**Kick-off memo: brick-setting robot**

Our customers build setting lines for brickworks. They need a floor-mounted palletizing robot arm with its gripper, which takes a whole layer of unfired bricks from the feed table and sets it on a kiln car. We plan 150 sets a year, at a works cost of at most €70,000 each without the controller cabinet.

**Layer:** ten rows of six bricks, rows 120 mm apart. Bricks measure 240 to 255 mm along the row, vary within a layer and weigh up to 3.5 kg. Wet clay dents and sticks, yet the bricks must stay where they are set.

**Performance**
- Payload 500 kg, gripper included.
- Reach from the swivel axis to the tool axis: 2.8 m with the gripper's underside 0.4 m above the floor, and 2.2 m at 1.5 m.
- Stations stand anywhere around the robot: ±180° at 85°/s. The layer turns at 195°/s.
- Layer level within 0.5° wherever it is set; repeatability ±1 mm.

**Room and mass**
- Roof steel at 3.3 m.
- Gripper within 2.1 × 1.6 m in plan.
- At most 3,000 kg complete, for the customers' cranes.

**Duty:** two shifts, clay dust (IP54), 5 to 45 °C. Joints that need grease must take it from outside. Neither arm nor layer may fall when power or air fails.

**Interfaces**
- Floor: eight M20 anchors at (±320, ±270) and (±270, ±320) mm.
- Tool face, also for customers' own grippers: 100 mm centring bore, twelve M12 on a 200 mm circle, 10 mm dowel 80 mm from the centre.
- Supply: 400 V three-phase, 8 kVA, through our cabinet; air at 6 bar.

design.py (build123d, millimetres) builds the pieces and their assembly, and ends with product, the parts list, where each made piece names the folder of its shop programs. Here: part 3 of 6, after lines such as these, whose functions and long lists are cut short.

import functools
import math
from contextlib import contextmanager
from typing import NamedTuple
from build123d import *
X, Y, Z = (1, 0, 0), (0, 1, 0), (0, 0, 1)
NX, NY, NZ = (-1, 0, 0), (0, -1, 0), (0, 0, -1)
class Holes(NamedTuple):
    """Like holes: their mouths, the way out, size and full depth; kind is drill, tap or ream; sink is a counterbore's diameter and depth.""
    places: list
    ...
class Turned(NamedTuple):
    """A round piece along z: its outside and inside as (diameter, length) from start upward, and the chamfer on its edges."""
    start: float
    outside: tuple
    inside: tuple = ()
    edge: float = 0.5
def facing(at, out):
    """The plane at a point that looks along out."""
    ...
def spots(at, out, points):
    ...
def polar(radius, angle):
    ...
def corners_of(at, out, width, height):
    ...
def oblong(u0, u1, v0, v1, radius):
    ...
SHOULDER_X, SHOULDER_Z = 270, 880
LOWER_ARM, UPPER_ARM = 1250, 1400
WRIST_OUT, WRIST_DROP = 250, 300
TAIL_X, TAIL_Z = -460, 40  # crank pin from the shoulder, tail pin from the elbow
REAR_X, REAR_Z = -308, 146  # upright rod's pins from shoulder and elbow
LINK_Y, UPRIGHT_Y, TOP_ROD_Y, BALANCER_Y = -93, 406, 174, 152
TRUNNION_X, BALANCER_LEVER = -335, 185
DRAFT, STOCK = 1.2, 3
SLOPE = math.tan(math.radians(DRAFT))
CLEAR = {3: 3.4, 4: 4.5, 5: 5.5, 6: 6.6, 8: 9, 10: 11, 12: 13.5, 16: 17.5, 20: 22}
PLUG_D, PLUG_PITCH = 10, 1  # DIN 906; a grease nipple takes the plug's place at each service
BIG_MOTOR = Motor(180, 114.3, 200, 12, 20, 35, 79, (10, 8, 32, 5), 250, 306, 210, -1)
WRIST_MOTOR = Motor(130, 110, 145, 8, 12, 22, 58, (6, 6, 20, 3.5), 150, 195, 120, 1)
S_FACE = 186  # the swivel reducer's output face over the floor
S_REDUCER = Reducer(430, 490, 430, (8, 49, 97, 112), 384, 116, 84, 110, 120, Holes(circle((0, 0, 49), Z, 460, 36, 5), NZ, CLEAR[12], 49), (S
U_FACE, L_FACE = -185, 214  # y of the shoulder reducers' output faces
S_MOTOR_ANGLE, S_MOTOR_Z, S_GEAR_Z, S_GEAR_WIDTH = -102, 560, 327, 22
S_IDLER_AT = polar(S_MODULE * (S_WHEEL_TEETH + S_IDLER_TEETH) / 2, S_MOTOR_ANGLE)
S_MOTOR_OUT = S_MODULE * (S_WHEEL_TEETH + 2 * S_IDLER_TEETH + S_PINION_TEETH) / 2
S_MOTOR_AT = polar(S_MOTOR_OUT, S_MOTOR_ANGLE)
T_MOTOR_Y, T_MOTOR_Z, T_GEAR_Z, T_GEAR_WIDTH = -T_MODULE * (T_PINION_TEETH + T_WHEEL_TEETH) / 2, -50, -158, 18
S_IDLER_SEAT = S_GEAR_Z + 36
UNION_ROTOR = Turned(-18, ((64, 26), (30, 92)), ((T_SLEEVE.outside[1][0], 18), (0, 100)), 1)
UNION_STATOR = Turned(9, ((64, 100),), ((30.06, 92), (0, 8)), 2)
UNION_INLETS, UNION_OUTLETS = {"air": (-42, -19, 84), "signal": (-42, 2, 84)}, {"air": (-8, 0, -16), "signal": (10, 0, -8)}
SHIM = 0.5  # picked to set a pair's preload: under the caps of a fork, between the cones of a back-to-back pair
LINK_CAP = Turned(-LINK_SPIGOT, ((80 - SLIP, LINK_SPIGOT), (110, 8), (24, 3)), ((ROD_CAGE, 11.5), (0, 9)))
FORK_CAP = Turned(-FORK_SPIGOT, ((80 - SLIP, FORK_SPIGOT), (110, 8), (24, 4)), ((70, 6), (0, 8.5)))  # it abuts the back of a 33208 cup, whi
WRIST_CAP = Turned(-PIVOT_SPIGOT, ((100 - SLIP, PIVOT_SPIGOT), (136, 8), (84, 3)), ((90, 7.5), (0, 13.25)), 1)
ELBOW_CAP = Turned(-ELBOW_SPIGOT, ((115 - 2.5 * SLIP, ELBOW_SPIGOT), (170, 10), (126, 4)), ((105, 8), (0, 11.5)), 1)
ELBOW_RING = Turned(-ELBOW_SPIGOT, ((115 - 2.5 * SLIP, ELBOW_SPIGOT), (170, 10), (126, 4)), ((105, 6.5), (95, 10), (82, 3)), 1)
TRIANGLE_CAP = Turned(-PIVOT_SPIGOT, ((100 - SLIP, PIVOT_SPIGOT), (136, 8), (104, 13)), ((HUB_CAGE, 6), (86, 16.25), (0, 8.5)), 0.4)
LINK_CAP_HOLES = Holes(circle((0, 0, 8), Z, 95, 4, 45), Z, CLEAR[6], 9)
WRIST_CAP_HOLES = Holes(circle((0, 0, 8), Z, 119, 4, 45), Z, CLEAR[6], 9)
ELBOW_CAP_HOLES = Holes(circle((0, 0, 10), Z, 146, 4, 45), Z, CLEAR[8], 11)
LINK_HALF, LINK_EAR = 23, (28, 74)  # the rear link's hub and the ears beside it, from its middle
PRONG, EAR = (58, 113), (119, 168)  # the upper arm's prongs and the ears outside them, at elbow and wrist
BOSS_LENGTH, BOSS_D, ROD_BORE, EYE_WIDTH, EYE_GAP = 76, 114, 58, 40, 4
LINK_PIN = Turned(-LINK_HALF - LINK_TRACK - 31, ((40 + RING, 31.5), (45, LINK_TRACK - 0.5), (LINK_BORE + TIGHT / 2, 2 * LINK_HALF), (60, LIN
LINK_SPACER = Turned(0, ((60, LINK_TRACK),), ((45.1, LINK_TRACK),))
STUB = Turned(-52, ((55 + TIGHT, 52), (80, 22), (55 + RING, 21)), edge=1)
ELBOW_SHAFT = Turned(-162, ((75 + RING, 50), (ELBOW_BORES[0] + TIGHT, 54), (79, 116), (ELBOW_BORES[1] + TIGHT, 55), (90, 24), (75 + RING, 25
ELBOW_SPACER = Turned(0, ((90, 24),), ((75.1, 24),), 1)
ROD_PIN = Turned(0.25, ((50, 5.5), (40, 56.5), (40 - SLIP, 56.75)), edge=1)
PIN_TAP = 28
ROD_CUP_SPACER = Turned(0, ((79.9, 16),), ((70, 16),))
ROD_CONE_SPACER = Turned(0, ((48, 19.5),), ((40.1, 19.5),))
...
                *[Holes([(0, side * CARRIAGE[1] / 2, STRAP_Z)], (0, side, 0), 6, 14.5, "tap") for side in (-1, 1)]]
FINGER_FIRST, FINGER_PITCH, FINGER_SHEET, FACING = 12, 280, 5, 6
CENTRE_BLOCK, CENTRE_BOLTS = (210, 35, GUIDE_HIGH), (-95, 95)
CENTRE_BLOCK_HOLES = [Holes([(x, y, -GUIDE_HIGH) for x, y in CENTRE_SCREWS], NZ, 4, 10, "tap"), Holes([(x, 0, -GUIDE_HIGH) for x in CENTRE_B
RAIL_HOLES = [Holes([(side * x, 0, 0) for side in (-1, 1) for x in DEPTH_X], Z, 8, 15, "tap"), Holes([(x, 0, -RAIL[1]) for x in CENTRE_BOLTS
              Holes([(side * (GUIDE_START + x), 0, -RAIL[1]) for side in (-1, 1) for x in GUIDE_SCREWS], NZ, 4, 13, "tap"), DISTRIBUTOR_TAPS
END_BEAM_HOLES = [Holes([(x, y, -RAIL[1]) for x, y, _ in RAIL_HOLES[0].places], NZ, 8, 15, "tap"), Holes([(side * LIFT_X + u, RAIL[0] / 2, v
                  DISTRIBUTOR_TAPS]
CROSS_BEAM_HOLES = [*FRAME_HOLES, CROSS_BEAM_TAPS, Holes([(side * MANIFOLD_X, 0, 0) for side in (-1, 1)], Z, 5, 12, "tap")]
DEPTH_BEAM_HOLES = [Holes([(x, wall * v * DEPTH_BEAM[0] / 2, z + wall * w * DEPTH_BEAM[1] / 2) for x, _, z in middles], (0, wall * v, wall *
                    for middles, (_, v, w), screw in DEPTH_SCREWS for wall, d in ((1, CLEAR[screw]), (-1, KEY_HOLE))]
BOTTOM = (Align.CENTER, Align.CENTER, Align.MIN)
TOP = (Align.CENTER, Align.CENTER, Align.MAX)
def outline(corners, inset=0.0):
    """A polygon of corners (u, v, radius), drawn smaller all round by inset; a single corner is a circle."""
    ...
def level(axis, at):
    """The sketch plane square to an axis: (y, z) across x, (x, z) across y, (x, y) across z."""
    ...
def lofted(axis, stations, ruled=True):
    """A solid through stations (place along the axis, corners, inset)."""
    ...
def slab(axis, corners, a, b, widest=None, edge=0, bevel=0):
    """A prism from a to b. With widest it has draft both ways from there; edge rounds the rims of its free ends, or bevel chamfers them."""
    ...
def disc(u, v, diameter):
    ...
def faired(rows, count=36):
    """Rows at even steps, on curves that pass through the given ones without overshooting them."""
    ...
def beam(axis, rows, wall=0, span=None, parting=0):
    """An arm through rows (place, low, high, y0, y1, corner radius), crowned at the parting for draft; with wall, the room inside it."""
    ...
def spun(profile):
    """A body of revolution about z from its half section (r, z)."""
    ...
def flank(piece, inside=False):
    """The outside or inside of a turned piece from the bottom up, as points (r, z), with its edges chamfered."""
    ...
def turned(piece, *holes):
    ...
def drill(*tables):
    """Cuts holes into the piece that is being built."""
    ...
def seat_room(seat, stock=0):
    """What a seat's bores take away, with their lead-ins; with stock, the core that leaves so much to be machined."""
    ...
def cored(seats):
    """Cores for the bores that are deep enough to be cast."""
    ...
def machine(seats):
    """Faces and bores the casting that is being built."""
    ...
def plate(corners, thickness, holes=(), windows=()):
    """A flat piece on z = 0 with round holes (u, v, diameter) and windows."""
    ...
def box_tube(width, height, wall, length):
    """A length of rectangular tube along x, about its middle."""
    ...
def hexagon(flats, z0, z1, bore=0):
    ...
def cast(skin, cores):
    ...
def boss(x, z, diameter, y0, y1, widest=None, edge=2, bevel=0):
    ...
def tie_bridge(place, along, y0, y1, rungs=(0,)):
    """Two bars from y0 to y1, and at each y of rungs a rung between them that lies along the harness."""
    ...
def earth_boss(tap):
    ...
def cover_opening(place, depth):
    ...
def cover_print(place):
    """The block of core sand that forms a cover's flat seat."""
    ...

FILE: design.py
@functools.cache
def base_skin():
    half = BASE_QUARTER[1:] + [(-x, y, r) for x, y, r in BASE_QUARTER[-2:2:-1]]
    rim = [(360, 50, 15), (320, 92, 20), *half]
    with BuildPart() as base:
        add(slab("z", rim + [(x, -y, r) for x, y, r in rim[::-1]], 6, BASE_PLATE, 6, 4))
        for angle in range(0, 360, 90):
            add(Rot(0, 0, angle) * slab("z", [(310, 205, 10), (346, 255, 10), (346, 308, 8), (308, 346, 8), (255, 346, 10), (205, 310, 10), (230, 230, 10)], -STOCK, 7, 7))
        add(slab("z", disc(0, 0, BASE_DRUM), 6, BASE_TOP, 6, 8))
        add(slab("z", disc(0, 0, S_REDUCER.carrier + 6), BASE_TOP - 1, S_FACE + STOCK, BASE_TOP - 1))
        add(slab("z", oblong(BOX_FACE - 10, BOX_FRONT, -BOX_HALF - 5, BOX_HALF + 5, 16), 6, BOX_TOP, 6, 6))
        add(slab("z", oblong(BOX_FRONT - 40, -180, -BOX_HALF + 4, BOX_HALF - 4, 16), 6, 150, 6, 10))
        add(slab("z", about(*STOP_PAD, 8, *STOP_AT[:2]), BOX_TOP - 1, STOP_AT[2] + STOCK, BOX_TOP - 1))
        add(slab("y", disc(*BOX_BOSS), -BOX_HALF - 12, 12 - BOX_HALF, edge=3))
        add(slab("y", BOX_RIB, -BOX_HALF - 8, 12 - BOX_HALF))
    return base.part


@functools.cache
def base_cores():
    with BuildPart() as room:
        add(slab("z", disc(0, 0, BASE_DRUM - 2 * BASE_WALL), -40, BASE_CEILING, -40, 12))
        with Locations((0, 0, 70)), PolarLocations(200, 6, 30):
            Box(100, 18, 100, align=BOTTOM, mode=Mode.SUBTRACT)  # ribs
        add(slab("z", disc(0, 0, 170), 100, S_FACE + 40, 100))
        add(slab("x", oblong(-88, 88, 20, 134, 14), BOX_FRONT - 40, -160))
        add(slab("x", oblong(-BOX_HALF + 20, BOX_HALF - 20, 20, STOP_ROOF[1], 14), BOX_FACE + 20, BOX_INSIDE))
        add(slab("x", oblong(-64, 64, 250, BOX_TOP - 12, 14), STOP_ROOF[0], BOX_INSIDE))  # for the switches
        add(slab("x", oblong(-94, 94, 40, 290, 14), BOX_FACE - 10, BOX_FACE + 30))
        add(slab("x", oblong(-BOX_HALF - 20, BOX_HALF + 20, -10, BOX_TOP + 15, 5), BOX_FACE - 60, BOX_FACE))
        add(tie_bridge(BASE_BRIDGE, X, -100, 100), mode=Mode.SUBTRACT)
    return [room.part]


def make_base():
    with BuildPart() as base:
        add(cast(base_skin(), base_cores()))
        machine(BASE_SEATS)
        drill(*BASE_TOOLING, *BASE_HOLES)
    return base.part


def tub(wall=0, near=0):
    """The body inside the turret's outer skin; with wall, and near for the near cheek."""
    (low, back, round_back), stations = TUB_ROWS[0], []
    for z, front, radius in TUB_ROWS if wall else faired(TUB_ROWS, 12)(low, SHOULDER_Z):
        ahead, corner, rear = front - 1.05 * wall, radius - (wall + near) / 2, round_back - (wall + near) / 2
        stations.append((z, [(wall - back, near - TUB_HALF, rear), (ahead, near - TUB_HALF, corner), (ahead, TUB_HALF - wall, corner), (wall - back, TUB_HALF - wall, rear)]))
    return lofted("z", stations, ruled=wall > 0)


def turret_wall():
    """Near cheek, front and low rear wall in one."""
    top, far = SHOULDER_Z + 20, TUB_HALF + 20
    with BuildPart() as wall:
        add(cast(tub(), [tub(TUB_WALL, NEAR_WALL)]))
        add(slab("x", oblong(-far, far, REAR_WALL_Z, top, 2), -far, CHEEK_BACK), mode=Mode.SUBTRACT)
        add(slab("x", oblong(-far, sum(POST_Y[0]) / 2, SKIRT_Z, top, 2), -far, CHEEK_BACK), mode=Mode.SUBTRACT)
        add(slab("x", oblong(NEAR_CHEEK[1] - 4, far, FRONT_WALL_Z, top, 2), 0, 2 * far), mode=Mode.SUBTRACT)
        back = wall.faces().filter_by(Plane.YZ).filter_by_position(Axis.X, CHEEK_BACK - 1, CHEEK_BACK + 1).sort_by(Axis.Y)[0]
        chamfer([e for e in back.edges() if abs((e % 0.5).Z) > 0.5], 6)
    return wall.part


def motor_pedestal():
    with BuildPart() as pedestal:
        with BuildSketch(Plane.XZ):
            with BuildLine():
                Polyline(PEDESTAL[-1], (0, PEDESTAL[-1][1]), (0, PEDESTAL[0][1]), *PEDESTAL[:3])
                ThreePointArc(*PEDESTAL[2:])
            make_face()
        revolve(axis=Axis.Z)
        add(lofted("z", [(z, oblong(-h, h, -h, h, 4)) for z, h in PEDESTAL_FLATS]), mode=Mode.INTERSECT)
    return pedestal.part


def gear_case(width, z0, z1, bevel):
    """An oblong with round ends, from the swivel's axis to the idler's."""
    return Rot(0, 0, S_MOTOR_ANGLE) * slab("z", oblong(-width / 2, math.hypot(*S_IDLER_AT) + width / 2, -width / 2, width / 2, width / 2 - 1), z0, z1, bevel=bevel)

@functools.cache
def turret_casting():
    shoulder, swung, half = Pos(SHOULDER_X, 0, SHOULDER_Z), Rot(0, 0, S_MOTOR_ANGLE) * Pos(S_MOTOR_OUT, 0, 0), BIG_MOTOR.square / 2 + 2
    with BuildPart() as turret:
        # table, deck and gear case
        add(slab("z", disc(0, 0, TABLE_D), *TABLE_Z, TABLE_Z[0] + 8, bevel=3))
        add(slab("z", disc(0, 0, S_REDUCER.flange + 2), SKIRT_Z - STOCK, TABLE_Z[0] + 1, TABLE_Z[0] + 1))
        add(spun([(0, TABLE_Z[1] - 1), (DECK_RIM[1], TABLE_Z[1] - 1), (DECK_RIM[0], DECK_Z[1]), (0, DECK_Z[1])]))
        add(gear_case(GEAR_ROOM + 2 * GEAR_WALL, TABLE_Z[0] + 4, GEAR_Z[1] + GEAR_WALL, 9))
        add(gear_case(HUB_ROOM + 2 * GEAR_WALL, DECK_Z[0], HUB_ROOF + GEAR_WALL, 8))
        add(slab("z", disc(0, 0, DECK_BOSS_D), DECK_Z[0], DECK_BOSS_Z - 2, DECK_Z[0], bevel=8))
        add(slab("z", disc(0, 0, 160), DECK_Z[0], DECK_BOSS_Z + STOCK, DECK_BOSS_Z + STOCK))
        add(slab("z", disc(*S_IDLER_AT, 64), DECK_Z[0], DECK_BOSS_Z, DECK_Z[0], bevel=4))
        for x, y, _ in SADDLES:
            add(slab("z", disc(x, y, 54), DECK_Z[0], SADDLE_Z, DECK_Z[0]))
        add(slab("z", disc(*DOG_AT[:2], 48), SKIRT_Z, DOG_AT[2], TABLE_Z[0] + 8))
        add(slab("z", oblong(285, DOG_AT[0] - DOG_BACK, -70, 70, 3), TABLE_Z[1] - 1, DOG_AT[2] + DOG_THICK + 4))
        add(Rot(0, 0, TABLE_BLOCK_ANGLE) * slab("z", TABLE_BLOCK, TABLE_Z[1] - 1, TABLE_BLOCK_TOP, TABLE_Z[1] - 1, 5))
        with BuildPart():
            add(slab("z", disc(0, 0, TABLE_D - 10), TABLE_Z[1] - 1, TABLE_PAD_TOP, TABLE_Z[1] - 1, bevel=2))
            Box(TABLE_PAD, TABLE_D, 2 * TABLE_BLOCK_TOP, mode=Mode.INTERSECT)
        with BuildSketch(Plane.XZ.rotated((0, 0, -CAM_HALF))):
            add(outline(oblong(TABLE_D / 2 - 8, CAM_RADIUS, SWITCH_Z - 8.5, SWITCH_Z + 12, 2)))
        revolve(axis=Axis.Z, revolution_arc=2 * CAM_HALF)
        # motor pedestal
        add(swung * motor_pedestal())
        add(swung * slab("z", oblong(-half, half, -half, half, 16), 524, S_MOTOR_Z - 2, S_MOTOR_Z - 2, 5))
        for (x, y, *_), diameter in [(S_MOTOR_AT, 160)] + [(at, 30) for at in S_MOTOR_TAPS.places]:
            add(slab("z", disc(x, y, diameter), S_MOTOR_Z - 4, S_MOTOR_Z + STOCK, S_MOTOR_Z - 4))
        # front wall and cheeks
        add(turret_wall())
        add(boss(SHOULDER_X, SHOULDER_Z, CHEEK_D, NEAR_CHEEK[0] - STOCK, NEAR_CHEEK[1], bevel=4))
        add(shoulder * slab("y", CHEEK_FIN, FIN_FACE, NEAR_CHEEK[1] - 2, -258, 4))
        add(slab("y", FAR_WEB, 292, 334, 312, bevel=5))
        add(boss(SHOULDER_X, SHOULDER_Z, CHEEK_D, FAR_CHEEK[0], FAR_CHEEK[1] + STOCK, bevel=4))
        add(slab("y", CHEEK_WINDOW, -330, -200), mode=Mode.SUBTRACT)
        add(slab("y", CHEEK_WINDOW, 200, 370), mode=Mode.SUBTRACT)
        add(slab("y", disc(SHOULDER_X, SHOULDER_Z, 400), FAR_CHEEK[0] - 5, L_SEAT - 32), mode=Mode.SUBTRACT)
        for (x, y, z), _ in TURRET_ZEROS:
            add(slab("z", about(ZERO_PLATE[0] + 4, ZERO_PLATE[1] + 2, 4, x, y), z - 14, z))
        # buffer seats: the horn beside the near cheek
        add(U_STOP_FRAME * slab("y", HORN, *HORN_Y, edge=3))
        add(slab("y", BROW, -BROW_HALF, BROW_HALF, edge=4))
        for _, y, _ in L_STOPS:
            add(slab("y", L_STOP_RIB, y - 13, y + 13))
        add(slab("y", TUB_RIM, HORN_Y[1] - 10, HEEL_STOP[1]))
        for seat in SHORT_BUFFER_SEATS:
            add(seat * slab("z", about(BUFFER_POCKET[0], BUFFER_POCKET[0], 6), 0, SHORT_BUFFER[1]), mode=Mode.SUBTRACT)
        with BuildPart():
            add(HEEL_FRAME * slab("z", oblong(HEEL_STOP[0] - 51, HEEL_STOP[0] + 52, HEEL_STOP[1] - 52, 280, 12), 0, 26))
            add(HEEL_FRAME * slab("z", about(92, 24, 4, *HEEL_STOP), 20, 130))
            add(tub(TUB_WALL / 2, TUB_WALL / 2), mode=Mode.INTERSECT)
            split(bisect_by=level("z", FRONT_WALL_Z - 2), keep=Keep.BOTTOM)
        add(HEEL_FRAME * slab("z", disc(*HEEL_STOP, BUFFER_ROOM), -2 * LARGE_BUFFER[1], 0), mode=Mode.SUBTRACT)
        add(CRANK_STOP_FRAME * slab("z", CRANK_STOP_SHELF, -44, 0, 0, bevel=3))
        add(slab("y", CRANK_STOP_POST, CRANK_STOP[1] - 15, CRANK_STOP[1] + 15))
        # balancer posts and rod bracket
        add(slab("y", NEAR_POST, POST_Y[0][0] + 1, POST_Y[0][1] - 1, bevel=2))
        add(slab("x", POST_RIB, *POST_RIB_X, bevel=3))
        add(slab("y", KEEL, POST_Y[0][0] + 4, POST_Y[0][1] - 1, bevel=3))
        add(slab("y", FAR_WALL, POST_Y[1][0] + 1, POST_Y[1][1] - 1, 334, bevel=4))
        for window in FAR_WINDOWS:
            add(slab("y", window, 300, 360), mode=Mode.SUBTRACT)
        add(slab("z", [(-290, 40, 10), (-180, 200, 10), (86, 260, 10), (86, 340, 10), (-300, 340, 10)], REAR_WALL_Z - 26, REAR_WALL_Z - 2, 440, bevel=3))
        for x, foot in ((-190, 225), (0, 295)):
            add(slab("x", [(foot, 335, 3), (338, 432, 3), (338, 440, 3), (foot, 440, 3)], x - 11, x + 11))
        add(boss(TRUNNION_X, SHOULDER_Z, 142, POST_Y[0][0] - STOCK, POST_Y[0][1], bevel=2))
        add(boss(TRUNNION_X, SHOULDER_Z, 142, POST_Y[1][0], POST_Y[1][1] + STOCK, bevel=2))
        add(slab("z", ROD_SHELF, 790, 822, 806, bevel=3))
        add(slab("x", [(335, 630, 3), (470, 795, 3), (470, 805, 3), (335, 805, 3)], -52, -26))
        add(slab("y", ROD_LUG, 448, 488, 468, bevel=4))
        add(boss(SHOULDER_X + REAR_X, SHOULDER_Z + REAR_Z, BOSS_D, TURRET_ROD[1].at[1], TURRET_ROD[0].at[1] + STOCK, bevel=2))
        # bosses for the lifting eyes
        add([slab("z", disc(x, y, SLING_BOSS), root, top + STOCK, root) for x, y, root, top in SLING_BOSSES])
        # grease room of the swivel gears
        with BuildPart(mode=Mode.SUBTRACT):
            add(slab("z", disc(0, 0, S_REDUCER.spigot + 6), SKIRT_Z + 18, DECK_Z[0], SKIRT_Z + 18, bevel=6))
            add(gear_case(GEAR_ROOM, *GEAR_Z, 2))
            add(gear_case(HUB_ROOM, DECK_Z[0], HUB_ROOF, 2))
            add(slab("z", disc(0, 0, WHEEL_ROOM), DECK_Z[0], HUB_ROOF + 1, bevel=4))
            add(slab("z", disc(*S_MOTOR_AT, PINION_ROOM), GEAR_Z[0] - 2, S_MOTOR_Z - 88))
            add(slab("z", disc(*S_IDLER_AT, 44), S_IDLER_SEAT, HUB_ROOF + 1), mode=Mode.SUBTRACT)
        add(cored(TURRET_SEATS), mode=Mode.SUBTRACT)
    return turret.part


def make_turret():
    with BuildPart() as turret:
        add(turret_casting())
        add([facing(seat.at, seat.out).location * Solid.make_cylinder(seat.face / 2, STOCK + 2) for seat in TURRET_SEATS + SLING_SEATS], mode=Mode.SUBTRACT)
        add([seat_room(seat) for seat in TURRET_SEATS if seat.bores], mode=Mode.SUBTRACT)
        drill(*TURRET_TOOLING, *TURRET_HOLES)
    return turret.part


@functools.cache
def lower_arm_skin():
    (x, _, z), (width, height) = LOWER_COVER[0], COVER_SIZE
    with BuildPart() as arm:
        add(beam("z", LOWER_ROWS))
        add(boss(0, 0, 372, FOOT_FACE, LUG_FACE - 2, 0, 8))
        add(slab("y", BALANCER_LUG, -10, LUG_FACE, 0, 5))
        add(boss(0, 0, 292, LUG_FACE - 4, L_FACE + STOCK, LUG_FACE - 4))
        add(Rot(0, -HEEL_ANGLE, 0) * lofted("y", [(y, HEEL, (abs(y) - LUG_FACE) * SLOPE) for y in (-10, 0, L_FACE)]))
        add(slab("y", oblong(120, L_STOP_FACE + 5, 60, L_STOP_SPAN[1], 6), -134, 134, 0))
        add(slab("y", ELBOW_LUG, ELBOW_LUG_Y, 10, 0))
        add(slab("y", LOWER_PAD, LOWER_ZEROS[1][0][1], -134, -134))
        add(slab("y", DAMPER_PAD, -152, 10, 0, 2))
        add(boss(0, LOWER_ARM, 178, -EAR[1] - STOCK, EAR[1] + STOCK))
        add(slab("y", oblong(x - 8, x + 15, z - height / 2 - 4, z + height / 2 + 4, 4), -width / 2 - 2, width / 2 + 2, 0))
    return arm.part


@functools.cache
def lower_arm_cores():
    bearing_boss = boss(0, 0, FOOT_BOSS[0], FOOT_FACE, FOOT_BOSS[1], FOOT_FACE, 4)
    with BuildPart() as floor:
        add(slab("y", FLOOR_FACE + FLOOR_BACK[::-1], -200, 200))
        add(slab("x", oblong(-EAR[0], EAR[0], FLOOR_LIP, 1440, FLOOR_LIP_RADIUS), -120, 180), mode=Mode.SUBTRACT)
    with BuildPart() as room:
        add(beam("z", LOWER_ROWS, LOWER_WALL, (70, FORK_ROOT)))
        add(bearing_boss, mode=Mode.SUBTRACT)
        add(slab("y", [(x + 200, z, r) for x, z, r in FLOOR_FACE] + FLOOR_BACK[::-1], -200, 200), mode=Mode.SUBTRACT)
        for place in LOWER_BRIDGES:
            add(tie_bridge(place, Z, -200, 200), mode=Mode.SUBTRACT)
        add(earth_boss(LOWER_EARTH), mode=Mode.SUBTRACT)
    with BuildPart() as foot:
        add(slab("y", [(-270, -220, 20), (220, -220, 20), (220, 46, 5), (128, 46, 8), (122, 90, 8), (-60, 90, 8), (-78, 46, 8), (-128, 46, 8), (-70, 200, 8), (-270, 200, 20)], *FOOT_GAP))
        add(slab("x", oblong(-50, 50, 0, 104, 40), 100, 220))
        add(slab("y", INNER_LUG, *INNER_LUG_Y), mode=Mode.SUBTRACT)
        add(bearing_boss, mode=Mode.SUBTRACT)
    with BuildPart() as mouth:
        add(slab("x", FORK_MOUTH, 40, 180))
        add(slab("x", oblong(-EAR[0], EAR[0], FORK_BACK, 1440 + FORK_BACK_RADIUS, FORK_BACK_RADIUS), -120, 60))
        add(slab("z", FORK_THROAT, FORK_ROOT - 10, LOWER_ARM))
        add(floor.part, mode=Mode.SUBTRACT)
    windows = [slab("x", oblong(-60, 60, z - 45, z + 45, 44), -80, -5) for z in LOWER_WINDOWS]
    stop_face = slab("x", oblong(-136, 136, L_STOP_SPAN[0], L_STOP_SPAN[1] + 8, 4), L_STOP_FACE, 200)
    return [room.part, foot.part, mouth.part, stop_face, *windows, cover_opening(LOWER_COVER, 40), cover_print(LOWER_COVER), *cored(LOWER_SEATS)]


def make_lower_arm():
    with BuildPart() as arm:
        add(cast(lower_arm_skin(), lower_arm_cores()))
        machine(LOWER_SEATS)
        drill(*LOWER_TOOLING, *LOWER_HOLES)
    return arm.part


@functools.cache
def crank_casting():
    near, far = LINK_Y - LINK_EAR[0], LINK_Y + LINK_EAR[0]
    with BuildPart() as crank:
        add(boss(0, 0, CRANK_HUB_D, CRANK_HUB_Y[0], CRANK_HUB_Y[1] - 1, -180, 6))
        add(boss(0, 0, 180, -170, CRANK_HUB_Y[1] + STOCK, -170))
        add(slab("y", CRANK_PLATE, *CRANK_PLATE_Y, -180, 8))
        for x, z in WEIGHT_BOLTS:
            add(boss(x, z, WEIGHT_PAD, WEIGHT_FACE - STOCK, -190, -190))
        with BuildPart():
            add(slab("y", CRANK_ARM, CRANK_PLATE_Y[0] - 2, near, -180, 7))
            add(slab("z", about(96, 74, 10, CRANK_STOP[0], -163), CRANK_SOLE, CRANK_SOLE + 20))
            add(slab("y", disc(0, 0, 412), CRANK_HUB_Y[1] - 1.5, 0, edge=28), mode=Mode.SUBTRACT)
        add(lofted("x", CRANK_NECK))
        add(cast(slab("y", CRANK_BRIDGE, near - 10, far + 10), [slab("y", CRANK_THROAT, near, far, edge=CRANK_FILLET)]))
        add(slab("y", CRANK_EAR, far, LINK_Y + LINK_EAR[1] - 4, far + 18, 5))
        add(boss(TAIL_X, TAIL_Z, 116, far + 10, LINK_Y + LINK_EAR[1] + STOCK, far + 10))
        add(Rot(0, -CRANK_LUG_ANGLE, 0) * slab("y", CRANK_LUG, *CRANK_LUG_Y, U_STOP[1], 4))
        add(slab("y", CRANK_POCKET, -230, CRANK_POCKET_Y, -230, 8), mode=Mode.SUBTRACT)
        add(slab("y", disc(*BRIDGE_CORE), near - 12, 0, 0, 12), mode=Mode.SUBTRACT)
        add(slab("y", disc(0, 0, 352), -250, U_FACE - 15, -250, 5), mode=Mode.SUBTRACT)
        add(slab("y", disc(0, 0, 322), -250, U_FACE + 1, -250, 9), mode=Mode.SUBTRACT)
        add(boss(0, 0, 298, U_FACE - STOCK, U_FACE + 2, U_FACE + 2, 0))
        add(slab("y", disc(TAIL_X, TAIL_Z, 132), -230, LINK_Y - LINK_EAR[1] - STOCK, -230), mode=Mode.SUBTRACT)
        add(cored(CRANK_SEATS), mode=Mode.SUBTRACT)
    return crank.part


def make_crank():
    with BuildPart() as crank:
        add(crank_casting())
        machine(CRANK_SEATS)
        drill(*CRANK_TOOLING, *CRANK_HOLES)
    return crank.part


def weight_body(inset, face):
    """The counterweight's block up to y = face, trimmed to the swing radius and faceted, with sharp edges."""
    (r0, y0), middle, (r1, y1) = [(r - 1.2 * inset, y) for r, y in WEIGHT_SWEEP]
    with BuildPart() as block:
        with BuildSketch():
            with BuildLine():
                ThreePointArc((r0, y0), middle, (r1, y1))
                Polyline((r1, y1), (0, y1), (0, y0), (r0, y0))
            make_face()
        revolve(axis=Axis.Y)
        for a, b, c in WEIGHT_FACETS:
            normal = (Vector(b) - Vector(a)).cross(Vector(c) - Vector(a)).normalized()
            split(bisect_by=Plane(a, z_dir=normal * math.copysign(1, normal.dot(Vector(WEIGHT_MIDDLE) - Vector(a)))).offset(inset))
        split(bisect_by=level("y", face))
    return block.part


@functools.cache
def counterweight_skin():
    with BuildPart() as weight:
        add(weight_body(WEIGHT_EDGE, WEIGHT_FACE + 10))
        offset(amount=WEIGHT_EDGE)
        split(bisect_by=level("y", WEIGHT_BACK))
        notch = add(slab("y", WEIGHT_NOTCH, WEIGHT_TIP - 5, WEIGHT_FACE + 5, WEIGHT_TIP - 5), mode=Mode.SUBTRACT)
        cut = [e for face in weight.faces() if all(notch.distance_to(Vector(v)) < 0.001 for v in face.vertices()) for e in face.edges()]
        fillet([e for e in cut if sum(map(e.is_same, cut)) == 1 and (e @ 0.5).Y < WEIGHT_BACK - 0.1], 8)
        for x, z in WEIGHT_BOLTS:
            add(slab("y", about(WEIGHT_PAD, WEIGHT_WALL - 2, 16, x, z), WEIGHT_BACK, WEIGHT_FACE + STOCK, WEIGHT_BACK))
    return weight.part


@functools.cache
def counterweight_cores():
    inset, cores = WEIGHT_WALL + WEIGHT_COVE, []
    room = cast(weight_body(inset, WEIGHT_FACE), [lofted("y", [(y, WEIGHT_NOTCH, -inset) for y in (WEIGHT_TIP, WEIGHT_FACE + 5)])])
    for z in WEIGHT_POCKETS:
        with BuildPart() as core:
            add(room)
            with Locations((*WEIGHT_MIDDLE[:2], z)):
                Box(-WEIGHT_TIP, -WEIGHT_TIP, WEIGHT_PITCH - WEIGHT_WALL - 2 * WEIGHT_COVE, mode=Mode.INTERSECT)
            offset(amount=WEIGHT_COVE)
        cores.append(core.part)
    return cores


def make_counterweight():
    with BuildPart() as weight:
        add(cast(counterweight_skin(), counterweight_cores()))
        machine(WEIGHT_SEATS)
        drill(*WEIGHT_HOLES)
    return weight.part


@functools.cache
def rear_link_skin():
    with BuildPart() as link:
        add(slab("y", REAR_LINK, LINK_Y - LINK_HALF + 2, LINK_Y + LINK_HALF - 2, LINK_Y, 7))
        for z in (0, LOWER_ARM):
            add(boss(0, z, 86, LINK_Y - LINK_HALF - STOCK, LINK_Y + LINK_HALF + STOCK))
        add(boss(*LINK_PAD, LINK_Y - LINK_HALF, LINK_Y + LINK_HALF, edge=1))
    return link.part


def rear_link_cores():
    return [slab("y", disc(*LINK_EYE), LINK_Y - 45, LINK_Y + 45, LINK_Y), *cored(LINK_SEATS)]


def make_rear_link():
    with BuildPart() as link:
        add(cast(rear_link_skin(), rear_link_cores()))
        machine(LINK_SEATS)
        drill(*LINK_TOOLING)
    return link.part


@functools.cache
def elbow_casing_skin():
    (x, y, z), (width, height) = CASING_COVER[0], COVER_SIZE
    with BuildPart() as casing:
        add(beam("x", CASING_ROWS, parting=CASING_PARTING))
        add(slab("y", [(-150, 50, 10), (-150, 30, 8), (-88, 20, 60), (-58, -72, 50), (58, -72, 50), (84, 4, 50), (150, 8, 8), (150, 50, 10)], -96, 94, CASING_PARTING, 4))
        add(boss(0, 0, 156, -PRONG[1] - STOCK, PRONG[1] + STOCK, CASING_PARTING))
        add(boss(TAIL_X, TAIL_Z, 124, LINK_Y - LINK_EAR[1] - STOCK, LINK_Y + LINK_EAR[1] + STOCK, CASING_PARTING))
        add(slab("y", oblong(x - width / 2 - 2, x + width / 2 + 2, z - height / 2 - 2, z + height / 2 + 2, 26), y, -88, -88))
    return casing.part

@functools.cache
def elbow_casing_cores():
    with BuildPart() as room:
        add(beam("x", CASING_ROWS, CASING_WALL, (-335, ARM_JOINT - 32)))
        for side in (-1, 1):
            add(slab("y", disc(0, 0, 130), side * PRONG[0], side * 130), mode=Mode.SUBTRACT)
        add(tie_bridge(CASING_BRIDGE, X, -20, 200), mode=Mode.SUBTRACT)
        add(earth_boss(CASING_EARTH), mode=Mode.SUBTRACT)
    return [room.part, slab("y", oblong(-170, 175, -110, 60, 20), -PRONG[0], PRONG[0]), slab("y", TAIL_SLOT, LINK_Y - LINK_EAR[0], LINK_Y + LINK_EAR[0]),
            slab("x", oblong(-68, 68, 36, 158, 16), ARM_JOINT - 40, ARM_JOINT + 50), cover_opening(CASING_COVER, 35), *cored(CASING_SEATS)]


def make_elbow_casing():
    with BuildPart() as casing:
        add(cast(elbow_casing_skin(), elbow_casing_cores()))
        machine([*CASING_SEATS, CASING_JOINT])
        drill(*CASING_TOOLING, *CASING_HOLES)
    return casing.part


@functools.cache
def forearm_skin():
    (x, _, z), (width, height) = FOREARM_COVER[0], COVER_SIZE
    with BuildPart() as arm:
        add(beam("x", FOREARM_ROWS))
        add(slab("y", oblong(ARM_JOINT - STOCK, ARM_JOINT + ARM_FLANGE + STOCK, -7, 201, 3), -92, 92, 0))
        add(boss(UPPER_ARM, 0, 134, -PRONG[1] - STOCK, PRONG[1] + STOCK))
        add(slab("y", oblong(x - width / 2 - 4, x + width / 2 + 4, z - 8, z + 16, 4), -height / 2 - 1, height / 2 + 1, 0))
        add(slab("y", oblong(1203, 1296, -68, -44, 6), -62, 62, 0))
        for x, z in FOREARM_PADS:
            add(slab("y", oblong(x - 21, x + 21, z - 16, z, 4), -62, 62, 0))
        x, z = FOREARM_UNDER_PAD
        add(slab("y", oblong(x - 13, x + 13, z, z + 16, 4), -62, 62, 0))
    return arm.part


@functools.cache
def forearm_cores():
    with BuildPart() as room:
        add(beam("x", FOREARM_ROWS, FOREARM_WALL, (ARM_JOINT - 50, 1335)))
        add(tie_bridge(FOREARM_BRIDGE, X, -200, 200), mode=Mode.SUBTRACT)
        add(earth_boss(FOREARM_EARTH), mode=Mode.SUBTRACT)
    return [room.part, slab("z", oblong(1305, 1520, -PRONG[0], PRONG[0], 36), -100, 110), cover_opening(FOREARM_COVER, 40), cover_print(FOREARM_COVER), *cored(FOREARM_SEATS)]


def make_forearm():
    with BuildPart() as arm:
        add(cast(forearm_skin(), forearm_cores()))
        machine([*FOREARM_SEATS, FOREARM_JOINT])
        for z, side in zip(FLANGE_LEDGES, (Align.MAX, Align.MIN)):
            with Locations((ARM_JOINT + ARM_FLANGE, 0, z)):
                Box(20, 200, 40, align=(Align.MIN, Align.CENTER, side), mode=Mode.SUBTRACT)
        drill(*FOREARM_TOOLING, *FOREARM_HOLES)
    return arm.part


def boss_between(ends, diameter):
    (x, a, z), (_, b, _) = sorted((seat.at for seat in ends), key=lambda p: p[1])
    return boss(x, z, diameter, a - STOCK, b + STOCK)


@functools.cache
def triangle_casting():
    with BuildPart() as triangle:
        add(slab("y", TRIANGLE, 200, 380, 200))
        add(slab("z", TRIANGLE_PLAN, -100, 420), mode=Mode.INTERSECT)
        add(slab("y", TRIANGLE_POCKET, 200, 240, 200, 5), mode=Mode.SUBTRACT)
        add(slab("y", TRIANGLE_PAD, 212, 242, 242, 1))
        add(boss_between(TRIANGLE_HUB, 140))
        add(boss_between(TRIANGLE_REAR, BOSS_D))
        add(boss_between(TRIANGLE_FRONT, BOSS_D))
        add(cored(TRIANGLE_SEATS), mode=Mode.SUBTRACT)
    return triangle.part


def make_triangle():
    with BuildPart() as triangle:
        add(triangle_casting())
        machine(TRIANGLE_SEATS)
        drill(*TRIANGLE_TOOLING, *TRIANGLE_HOLES)
    return triangle.part


@functools.cache
def wrist_housing_casting():
    half, (low, high), ((x, y, z), _) = WRIST_MOTOR.square / 2 + 2, WRIST_FRONT_EDGE, WRIST_COVER
    with BuildPart() as web:
        add(slab("y", WRIST_WEB, -130, 130))
        add(slab("z", oblong(-100, WRIST_THROAT, -EAR[0] - 2, EAR[0] + 2, WRIST_THROAT_RADIUS), -100, 0), mode=Mode.SUBTRACT)
    with BuildPart() as wrist:
        add(slab("y", WRIST_FRONT, -120, WRIST_SIDE - 10))
        split(bisect_by=Plane(low, z_dir=(Vector(high) - Vector(low)).cross(Vector(X))))
        add(slab("z", [(120, -153, 90), (382, -153, 50), (382, 147, 50), (120, 147, 90)], WRIST_FLOOR + 8, WRIST_DECK[1], -160, 7))
        add(slab("z", disc(WRIST_OUT, 0, 256), WRIST_FLOOR - STOCK, WRIST_FLOOR + 16, WRIST_FLOOR + 16))
        add(slab("z", oblong(WRIST_OUT - half, WRIST_OUT + half, T_MOTOR_Y - half, T_MOTOR_Y + half, 14), -140, T_MOTOR_Z + STOCK, T_MOTOR_Z + STOCK, 8))
        add(slab("y", WRIST_NEAR, -WRIST_SIDE, -EAR[0] - 2, -135, 6))
        add(slab("y", WRIST_FAR, EAR[0] + 2, WRIST_SIDE, 135, 6))
        add(Rot(0, WRIST_WEB_ANGLE, 0) * web.part)
        add(tie_bridge(WRIST_BRIDGE, X, -20, 130, WRIST_RUNGS))
        for side in (-1, 1):
            add(boss(0, 0, 140, *sorted((side * EAR[0], side * (EAR[1] + STOCK)))))
        add(boss_between(WRIST_ROD, BOSS_D))
        add(slab("x", oblong(y - 41, y + 41, z - 41, z + 41, 14), x - 18, x))
        add(slab("x", oblong(y - 20, y + 20, z - 22, z + 22, 10), x - 30, x + 5), mode=Mode.SUBTRACT)
        add(slab("z", WRIST_BLOCK, WRIST_FLOOR + 9, -165, -165))
        x, y, z = WRIST_PAD[0]
        add(slab("x", about(60, 18, 8, y, z), x - 6, x))
        x, y, z = SIDE_COVER[0]
        add(slab("y", about(84, 194, 16, x, z), y - 1, y + 12, y - 1, 4), mode=Mode.SUBTRACT)
        # grease room of the wrist gears
        add(slab("z", disc(WRIST_OUT, 0, 100), WRIST_DECK[1] - 1, WRIST_DECK[1] + 10, WRIST_DECK[1] - 1, 3))
        x, y, z = WRIST_PORTS[1].places[0]
        add(slab("y", disc(x, z, PLUG_PAD), y, y + 8))
        add(slab("z", oblong(WRIST_OUT - 112, WRIST_OUT + 114, -132, 126, 72), WRIST_FLOOR + 38, WRIST_DECK[0], edge=6), mode=Mode.SUBTRACT)
        add(slab("z", disc(WRIST_OUT, T_MOTOR_Y, 78), WRIST_FLOOR + 38, T_MOTOR_Z - 28), mode=Mode.SUBTRACT)
        add(cored(WRIST_SEATS), mode=Mode.SUBTRACT)
    return wrist.part


def make_wrist_housing():
    with BuildPart() as wrist:
        add(wrist_housing_casting())
        machine(WRIST_SEATS)
        drill(*WRIST_TOOLING, *WRIST_HOLES)
    return wrist.part


# ---- Pivots and rods

def cap_port(lid):
    """Grease goes in at a cap's middle, and through the bearings to the port in their boss."""
    return Holes([(0, 0, flank(lid)[-1][1])], Z, PLUG_D, lid.inside[-1][1] + 2, "tap", PLUG_PITCH)


def make_link_cap():
    return turned(LINK_CAP, LINK_CAP_HOLES, cap_port(LINK_CAP))


def make_fork_cap():
    return turned(FORK_CAP, LINK_CAP_HOLES, cap_port(FORK_CAP))


def make_wrist_cap():
    return turned(WRIST_CAP, WRIST_CAP_HOLES, cap_port(WRIST_CAP))


def make_elbow_cap():
    return turned(ELBOW_CAP, ELBOW_CAP_HOLES, cap_port(ELBOW_CAP))


def make_elbow_ring():
    return turned(ELBOW_RING, ELBOW_CAP_HOLES)


def make_triangle_cap():
    return turned(TRIANGLE_CAP, WRIST_CAP_HOLES, cap_port(TRIANGLE_CAP))


def end_tap(pin):
    return Holes([(0, 0, flank(pin)[-1][1])], Z, 12, PIN_TAP, "tap")


def link_pin_taps():
    return [end_tap(LINK_PIN), Holes([(0, 0, LINK_PIN.start)], NZ, 12, PIN_TAP, "tap")]


def make_link_pin():
    return turned(LINK_PIN, *link_pin_taps())


def make_link_spacer():
    return turned(LINK_SPACER)


def make_stub():
    return turned(STUB, end_tap(STUB))


def elbow_shaft_taps():
    return copied(HUB_PLATE_HOLES, (0, 0, flank(ELBOW_SHAFT)[-1][1]), Z, 8, 20, "tap")


def make_elbow_shaft():
    return turned(ELBOW_SHAFT, elbow_shaft_taps())


def make_elbow_spacer():
    return turned(ELBOW_SPACER)


def make_rod_pin():
    return turned(ROD_PIN, end_tap(ROD_PIN))


def make_rod_cup_spacer():
    return turned(ROD_CUP_SPACER)


def make_rod_cone_spacer():
    return turned(ROD_CONE_SPACER)


def make_rod_seal_sleeve():
    return turned(ROD_SEAL_SLEEVE)


def make_hub_cup_spacer():
    return turned(HUB_CUP_SPACER)


def make_hub_cone_spacer():
    return turned(HUB_CONE_SPACER)


def make_hub_plate():
    return turned(HUB_PLATE, HUB_PLATE_HOLES)


def make_end_plate():
    return turned(END_PLATE)


def make_crank_journal():
    return turned(CRANK_JOURNAL, CRANK_JOURNAL_HOLES)


def make_swivel_dog():
    with BuildPart() as dog:
        add(plate(DOG, DOG_THICK))
        machine([DOG_SEAT])
    return dog.part


def make_stop_block():
    return drilled(plate(STOP_BLOCK, STOP_THICK), [STOP_SCREWS, STOP_DOWELS])


def make_dog_pin():
    return turned(DOG_PIN, end_tap(DOG_PIN))


@functools.cache
def rod_eye_skin():
    with BuildPart() as eye:
        add(slab("z", disc(0, 0, EYE_D), 2 - EYE_WIDTH / 2, EYE_WIDTH / 2 - 2, 0, 4))
        add(slab("z", disc(0, 0, 76), -EYE_WIDTH / 2 - STOCK, EYE_WIDTH / 2 + STOCK, 0, 2))
        for x, high in ((30, 15), (62, 16), (EYE_NECK - 14, ROD_D / 2 - 0.5), (EYE_NECK, ROD_D / 2 - 0.5)):
            with BuildSketch(Plane.YZ.offset(x)):
                Ellipse(ROD_D / 2, high)
        loft(ruled=True)
    return eye.part


def rod_eye_cores():
    return [slab("x", disc(0, 0, 36), EYE_NECK - 16, EYE_NECK + 30, EYE_NECK + 30, 10)]


def make_rod_eye():
    with BuildPart() as eye:
        add(cast(rod_eye_skin(), rod_eye_cores()))
        machine(EYE_SEATS)
    return eye.part


def round_tube(d, wall, z0, z1):
    return spun([(d / 2 - wall, z0), (d / 2, z0), (d / 2, z1), (d / 2 - wall, z1)])


def make_upright_tube():
    return round_tube(ROD_D, ROD_WALL, 0, UPRIGHT_TUBE)


def make_top_tube():
    return round_tube(ROD_D, ROD_WALL, 0, TOP_TUBE)


def make_rod_flange():
    return turned(ROD_FLANGE, ROD_FLANGE_HOLES)


# ---- Balancer

def make_balancer_drum():
    with BuildPart() as drum:
        add(round_tube(*DRUM_TUBE, *DRUM_ENDS))
        with Locations(*[(0, 0, z) for z in DRUM_ENDS]):
            Cylinder(DRUM_REGISTER[0] / 2, 2 * DRUM_REGISTER[1], mode=Mode.SUBTRACT)
        Cylinder(PAD_HOLE / 2, 2 * DRUM_PAD, rotation=(90, 0, 0), mode=Mode.SUBTRACT)
        drill(*DRUM_SCREWS)
    return drum.part


def make_balancer_head():
    return turned(DRUM_HEAD, HEAD_TAPS)


def make_rod_guide():
    return turned(ROD_GUIDE, ROD_GUIDE_HOLES)


def make_balancer_lid():
    return turned(DRUM_LID, *LID_TAPS, LID_COVER_TAPS)


def make_trunnion_pad():
    with BuildPart() as pad:
        add(turned(TRUNNION_PAD))
        machine([PAD_SEAT])
    return pad.part


def make_trunnion():
    return turned(TRUNNION, TRUNNION_HOLES)


def make_spring_seat():
    return turned(SPRING_SEAT)


def make_balancer_rod():
    return turned(BALANCER_ROD)


def make_rod_nut():
    return hexagon(46, 0, 24, 30)


def make_balancer_pin():
    return turned(BALANCER_PIN, end_tap(BALANCER_PIN), BALANCER_PIN_HOLES)


def make_balancer_eye():
    with BuildPart() as eye:
        add(Pos(0, 0, -BALANCER_EYE_WIDTH / 2) * plate(BALANCER_EYE, BALANCER_EYE_WIDTH))
        machine([BALANCER_EYE_SEAT])
        drill(BALANCER_EYE_TAP)
    return eye.part


def make_outer_spring():
    return round_tube(*OUTER_SPRING[:2], 0, SPRING_LENGTH)


def make_middle_spring():
    return round_tube(*MIDDLE_SPRING[:2], 0, SPRING_LENGTH)


def make_inner_spring():
    return round_tube(*INNER_SPRING[:2], 0, SPRING_LENGTH)


# ---- Flat pieces: outline, thickness, holes, windows

def about(width, height, radius, u=0, v=0):
    return oblong(u - width / 2, u + width / 2, v - height / 2, v + height / 2, radius)


def four_holes(width, height, d, u=0, v=0):
    return [(x, y, d) for x, y, _ in corners_of((u, v, 0), Z, width, height)]


def base_cover_flat():
    rim = [(*polar(BASE_DRUM / 2 + 14, angle), 60) for angle in range(15, 360, 30)]
    return rim, FLOOR_SHEET, [(x, y, CLEAR[4]) for x, y, _ in BASE_COVER_TAPS.places], []


def arm_cover_flat():
    return about(*COVER_SIZE, 22), COVER_SHEET, four_holes(*COVER_SCREWS, CLEAR[6]), []


def arm_gasket_flat():
    return about(*COVER_SIZE, 22), GASKET, four_holes(*COVER_SCREWS, CLEAR[6]), [about(*COVER_OPENING, 22)]


def wrist_cover_flat():
    return about(WRIST_COVER_SIZE, WRIST_COVER_SIZE, 12), COVER_SHEET, four_holes(WRIST_COVER_SCREWS, WRIST_COVER_SCREWS, CLEAR[6]), []


def panel_taps():
    sockets = [p for u, v in PANEL_SOCKETS.values() for p in corners_of((u, v, PANEL_SHEET), Z, *SOCKET_SCREWS)]
    return [Holes(sockets + corners_of((*HATCH_AT, PANEL_SHEET), Z, *HATCH_SCREWS), Z, 4, 7, "tap"),
            Holes([(*AIR_INLET, PANEL_SHEET)], Z, 20, 8, "tap", 1), Holes([(*EARTH_AT, PANEL_SHEET)], Z, 5, 8, "tap")]


def battery_taps():
    return [Holes(spots((*BATTERY_AT, PANEL_SHEET), Z, BATTERY_SCREWS), Z, 4, 7, "tap"), Holes(corners_of((*BOARD_AT, PANEL_SHEET), Z, *BOARD_SCREWS), Z, 3, 7, "tap")]


def connector_plate_flat():
    return about(*PANEL_SIZE, 10), PANEL_SHEET, [(u, v, CLEAR[6]) for u, v in PANEL_SCREWS], [about(*SOCKET_WINDOW, 3, *at) for at in PANEL_SOCKETS.values()] + [about(*HATCH_OPENING, 12, *HATCH_AT)]


def connector_gasket_flat():
    return about(*PANEL_SIZE, 10), GASKET, [(u, v, CLEAR[6]) for u, v in PANEL_SCREWS], [about(188, 250, 14)]


def battery_cover_flat():
    return about(*HATCH_SIZE, 8), PANEL_SHEET, four_holes(*HATCH_SCREWS, CLEAR[4]), []


def battery_gasket_flat():
    return about(*HATCH_SIZE, 8), GASKET, four_holes(*HATCH_SCREWS, CLEAR[4]), [about(*HATCH_OPENING, 12)]


def side_cover_flat():
    return about(*SIDE_COVER_SIZE, 5), COVER_SHEET, four_holes(*SIDE_COVER_SCREWS, CLEAR[6]), []


def balancer_cover_flat():
    return disc(0, 0, LID_COVER_D), COVER_SHEET, [(x, y, CLEAR[6]) for x, y, _ in LID_COVER_TAPS.places], []


def zero_plate_flat():
    return about(*ZERO_PLATE, 3), COVER_SHEET, [(u, v, CLEAR[5]) for u, v in ZERO_SCREWS], []


def bracket_foot_flat():
    return BRACKET_FOOT, BRACKET_SHEET, [(ANCHOR_OUT, side * ANCHOR_ASIDE, CLEAR[20]) for side in (-1, 1)] + [(u, v, CLEAR[12]) for u, v in BRACKET_SCREWS], []


def bracket_gusset_flat():
    return BRACKET_GUSSET, BRACKET_SHEET, [], []


def make_base_cover():
    return plate(*base_cover_flat())


def make_arm_cover():
    return plate(*arm_cover_flat())


def make_arm_gasket():
    return plate(*arm_gasket_flat())


def make_wrist_cover():
    return plate(*wrist_cover_flat())


def make_connector_plate():
    with BuildPart() as panel:
        add(plate(*connector_plate_flat()))
        drill(*panel_taps())
    return panel.part


def make_connector_gasket():
    return plate(*connector_gasket_flat())


def make_battery_cover():
    with BuildPart() as cover:
        add(plate(*battery_cover_flat()))
        drill(*battery_taps())
    return cover.part


def make_battery_gasket():
    return plate(*battery_gasket_flat())


def make_side_cover():
    return plate(*side_cover_flat())


def make_balancer_cover():
    return plate(*balancer_cover_flat())


def make_zero_plate():
    return plate(*zero_plate_flat())


def make_bracket_foot():
    return plate(*bracket_foot_flat())


def make_bracket_gusset():
    return plate(*bracket_gusset_flat())


def make_bracket_post():
    return box_tube(BRACKET_POST, BRACKET_POST, BRACKET_WALL, BRACKET_HIGH)


def make_bracket_cap():
    with BuildPart() as cap:
        Box(BRACKET_CAP[0], *BRACKET_CAP, align=BOTTOM)
        drill(BRACKET_CAP_TAP)
    return cap.part


def sheet_angle(sheet, width, foot, height):
    """Its foot lies on z = 0, its upright stands at +x."""
    with BuildPart() as angle:
        with BuildSketch(Plane.XZ) as section:
            Polygon((-SADDLE_HEEL, 0), (foot, 0), (foot, height), (foot - sheet, height), (foot - sheet, sheet), (-SADDLE_HEEL, sheet), align=None)
            fillet(section.vertices().sort_by_distance((foot, 0))[0], 2 * sheet)
            fillet(section.vertices().sort_by_distance((foot - sheet, sheet))[0], sheet)
        extrude(amount=width / 2, both=True)
        fillet(angle.edges().filter_by(Axis.Z).group_by(Axis.X)[0] + angle.edges().filter_by(Axis.X).group_by(Axis.Z)[-1], SADDLE_CORNER)
        drill(Holes(spots((0, 0, sheet), Z, SADDLE_SCREWS), Z, CLEAR[6], sheet))
    return angle.part


def make_cable_saddle():
    """An angle that the harness is tied to."""
    sheet, _, foot, height = SADDLE
    with BuildPart() as saddle:
        add(sheet_angle(*SADDLE))
        with BuildSketch(Plane.YZ.offset(foot)):
            with Locations((0, height - SADDLE_SLOT[2])):
                RectangleRounded(*SADDLE_SLOT[:2], 2)
        extrude(amount=-sheet, mode=Mode.SUBTRACT)
    return saddle.part

def make_union_stay():
    return sheet_angle(*UNION_STAY)


def make_battery_board():
    return plate(about(*BOARD_SIZE, 2), 1.6, four_holes(*BOARD_SCREWS, 3.2))


# ---- Bought fittings

def make_rod_pad(d, start, length, flat=0):
    with BuildPart() as half:
        add(turned(Turned(start, ((d, length),), ((ROD_D + 0.1, length),), 4)))
        split(bisect_by=Plane.YZ.offset(0.1))
        if flat:
            split(bisect_by=level("y", flat))
    return half.part


def make_buffer(stud_d, stud_length, size):
    return turned(Turned(-stud_length, ((stud_d, stud_length), size), edge=1.5))


def make_short_buffer():
    return drilled(plate(about(SHORT_BUFFER[0], SHORT_BUFFER[0], 5), SHORT_BUFFER[1]), [SHORT_BUFFER_HOLES])


def make_eye_bolt():
    """The captive bolt of a swivel eye."""
    top = flank(SWIVEL_BOLT)[-1][1]
    with BuildPart() as bolt:
        add(turned(SWIVEL_BOLT))
        add(hexagon(SWIVEL_KEY[0], top - SWIVEL_KEY[1], top), mode=Mode.SUBTRACT)
    return bolt.part


def make_eye_ring():
    """It turns on its bolt, into the plane of the pull."""
    radius, bar, middle = SWIVEL_RING
    with BuildPart() as ring:
        with Locations((0, 0, middle)):
            Torus(radius, bar, rotation=(90, 0, 0))
        Cylinder(SWIVEL_COLLAR.inside[-1][0] / 2 + 1, middle, align=BOTTOM, mode=Mode.SUBTRACT)
        add(turned(SWIVEL_COLLAR))
    return ring.part


def make_panel_socket():
    with BuildPart() as socket:
        add(plate(about(43, 113, 4), 5, four_holes(*SOCKET_SCREWS, CLEAR[4])))
        add(slab("z", about(42, 92, 5), 5, 29))
        add(slab("z", about(SOCKET_WINDOW[0] - 2, SOCKET_WINDOW[1] - 2, 3), -14, 0))
    return socket.part


def make_air_inlet():
    with BuildPart() as union:
        add(turned(Turned(-24, ((18, 12), (20, 12), (18, 22)), ((7, 46),))))
        add(hexagon(24, 0, 6, 12))
    return union.part


def make_union_rotor():
    """Its hub clamps on the sleeve; rings, brushes and air ways are left out."""
    with BuildPart() as rotor:
        add(turned(UNION_ROTOR))
        for at, d in zip(UNION_OUTLETS.values(), (18, 12)):
            with Locations(at):
                Cylinder(d / 2, -at[2], align=BOTTOM)
    return rotor.part


def make_union_stator():
    with BuildPart() as stator:
        add(turned(UNION_STATOR))
        with Locations(*[facing(at, NX) for at in UNION_INLETS.values()]):
            Cylinder(9, 26, align=TOP)
        with Locations(*[(40, side * (UNION_STAY[0] / 2 + 3.1), 41) for side in (-1, 1)]):
            Box(24, 6, 24)  # torque fork
    return stator.part


def make_set_screw():
    with BuildPart() as screw:
        add(turned(Turned(-40, ((12, 40),), edge=1.5)))
        add(hexagon(6, -6, 0), mode=Mode.SUBTRACT)
    return screw.part


def make_standoff():
    with BuildPart() as standoff:
        add(hexagon(5.5, 0, 10))
        Cylinder(1.5, 4, align=TOP)
        drill(Holes([(0, 0, 10)], Z, 3, 6))
    return standoff.part


def make_battery_pack():
    with BuildPart() as pack:
        add(plate(about(20, 82, 4), 3, [(u, v, CLEAR[4]) for u, v in BATTERY_SCREWS]))
        add(slab("z", about(58, 56, 6), 0, 20, 0, 3))
    return pack.part


def make_swivel_switch():
    return turned(Turned(-SWITCH_LENGTH, ((10, SWITCH_LENGTH - SWITCH_THREAD), (12, SWITCH_THREAD))))


def make_switch_nut():
    return hexagon(17, 0, 4, 12)


def make_shim(bore, outer):
    return plate(disc(0, 0, outer - 0.15), SHIM, [(0, 0, bore)])


# ---- Gripper

def rail_section():
    """The extrusion's outline and voids as (y, z), from its top: two grooves in each side, and solid webs for threads."""
    half, high = RAIL[0] / 2, RAIL[1]
    side = [(half - 1.5, 0), (half, -1.5), *[p for z in (-high / 2, -high + 14) for p in ((half, z + 4), (half - 3, z + 2.5), (half - 3, z - 2.5), (half, z - 4))], (half, 1.5 - high), (half - 1.5, -high)]
    voids = [[(y * w, z) for y, z in ((-1, low + 1), (-0.9, low), (0.9, low), (1, low + 1), (1, top - 1), (0.9, top), (-0.9, top), (-1, top - 1))]
             for w, low, top in ((half - 6, 2 - high / 2, -RAIL_WEB), (half - 6, RAIL_WEB - high, -high / 2 - 2))]
    return [(-y, z) for y, z in side] + side[::-1], voids


def extrusion(length, holes):
    rim, voids = rail_section()
    with BuildPart() as bar:
        with BuildSketch(Plane.YZ):
            Polygon(*rim, align=None)
            for void in voids:
                Polygon(*void, align=None, mode=Mode.SUBTRACT)
        extrude(amount=length / 2, both=True)
        drill(*holes)
    return bar.part


def drilled(blank, holes):
    with BuildPart() as piece:
        add(blank)
        drill(*holes)
    return piece.part


def make_rail():
    return extrusion(RAIL[2], RAIL_HOLES)


def make_end_beam():
    return extrusion(END_BEAM, END_BEAM_HOLES)


def make_adapter_plate():
    with BuildPart() as adapter:
        Box(*ADAPTER, align=TOP)
        machine([ADAPTER_SEAT])
        drill(*ADAPTER_HOLES)
    return adapter.part


def make_centring_ring():
    return turned(CENTRING_RING)


def make_cross_beam():
    with BuildPart() as bar:
        Box(*CROSS_BEAM, align=TOP)
        drill(*CROSS_BEAM_HOLES)
    return bar.part


def make_depth_beam():
    return drilled(box_tube(*DEPTH_BEAM), DEPTH_BEAM_HOLES)


def make_brace():
    with BuildPart() as bar:
        Box(*BRACE, align=(Align.CENTER, Align.MAX, Align.CENTER))
        drill(BRACE_TAPS)
    return bar.part


def make_brace_plate():
    """A short length of angle, with its heel on z."""
    long_leg, short_leg, thick, high = BRACE_PLATE
    with BuildPart() as angle:
        with BuildSketch():
            Rectangle(long_leg, thick, align=Align.MIN)
            Rectangle(thick, short_leg, align=Align.MIN)
        extrude(amount=high / 2, both=True)
        drill(BRACE_PLATE_BOLT, BRACE_PLATE_TAPS)
    return angle.part


@functools.cache
def finger_bracket_skin():
    """Die-cast, and drawn along the diagonal between leg and foot, so that both seats come out flat."""
    leg, width, _, foot, thick = FINGER
    with BuildPart() as bracket:
        add(slab("y", FINGER_OUTLINE, -width / 2, width / 2))
        for side in (-1, 1):
            split(bisect_by=Plane((-leg / 2, side * width / 2, 0), z_dir=(-SLOPE / 2, -side, SLOPE / 2)))
        add(lofted("x", [(leg / 2 - 1, oblong(-3.5, 3.5, -52, -2, 1.5)), (foot - 3, oblong(-2.5, 2.5, -thick - 1, -2, 1.5))]))
    return bracket.part


def make_finger_bracket():
    with BuildPart() as bracket:
        add(finger_bracket_skin())
        with Locations(*[(0, side * (CARRIAGE[1] / 2 + 5), 0) for side in (-1, 1)]):
            Box(3 * FINGER[3], 10, 2 * STRAP_FLAT, mode=Mode.SUBTRACT)
        drill(*FINGER_HOLES)
    return bracket.part


def make_centre_block():
    with BuildPart() as block:
        Box(*CENTRE_BLOCK, align=TOP)
        drill(*CENTRE_BLOCK_HOLES)
    return block.part


def finger_flat():
    return BLADE, FINGER_SHEET, [(0, v, CLEAR[6]) for v in BLADE_SCREWS], []


def finger_pad_flat():
    return BLADE_PAD, FACING, [], []
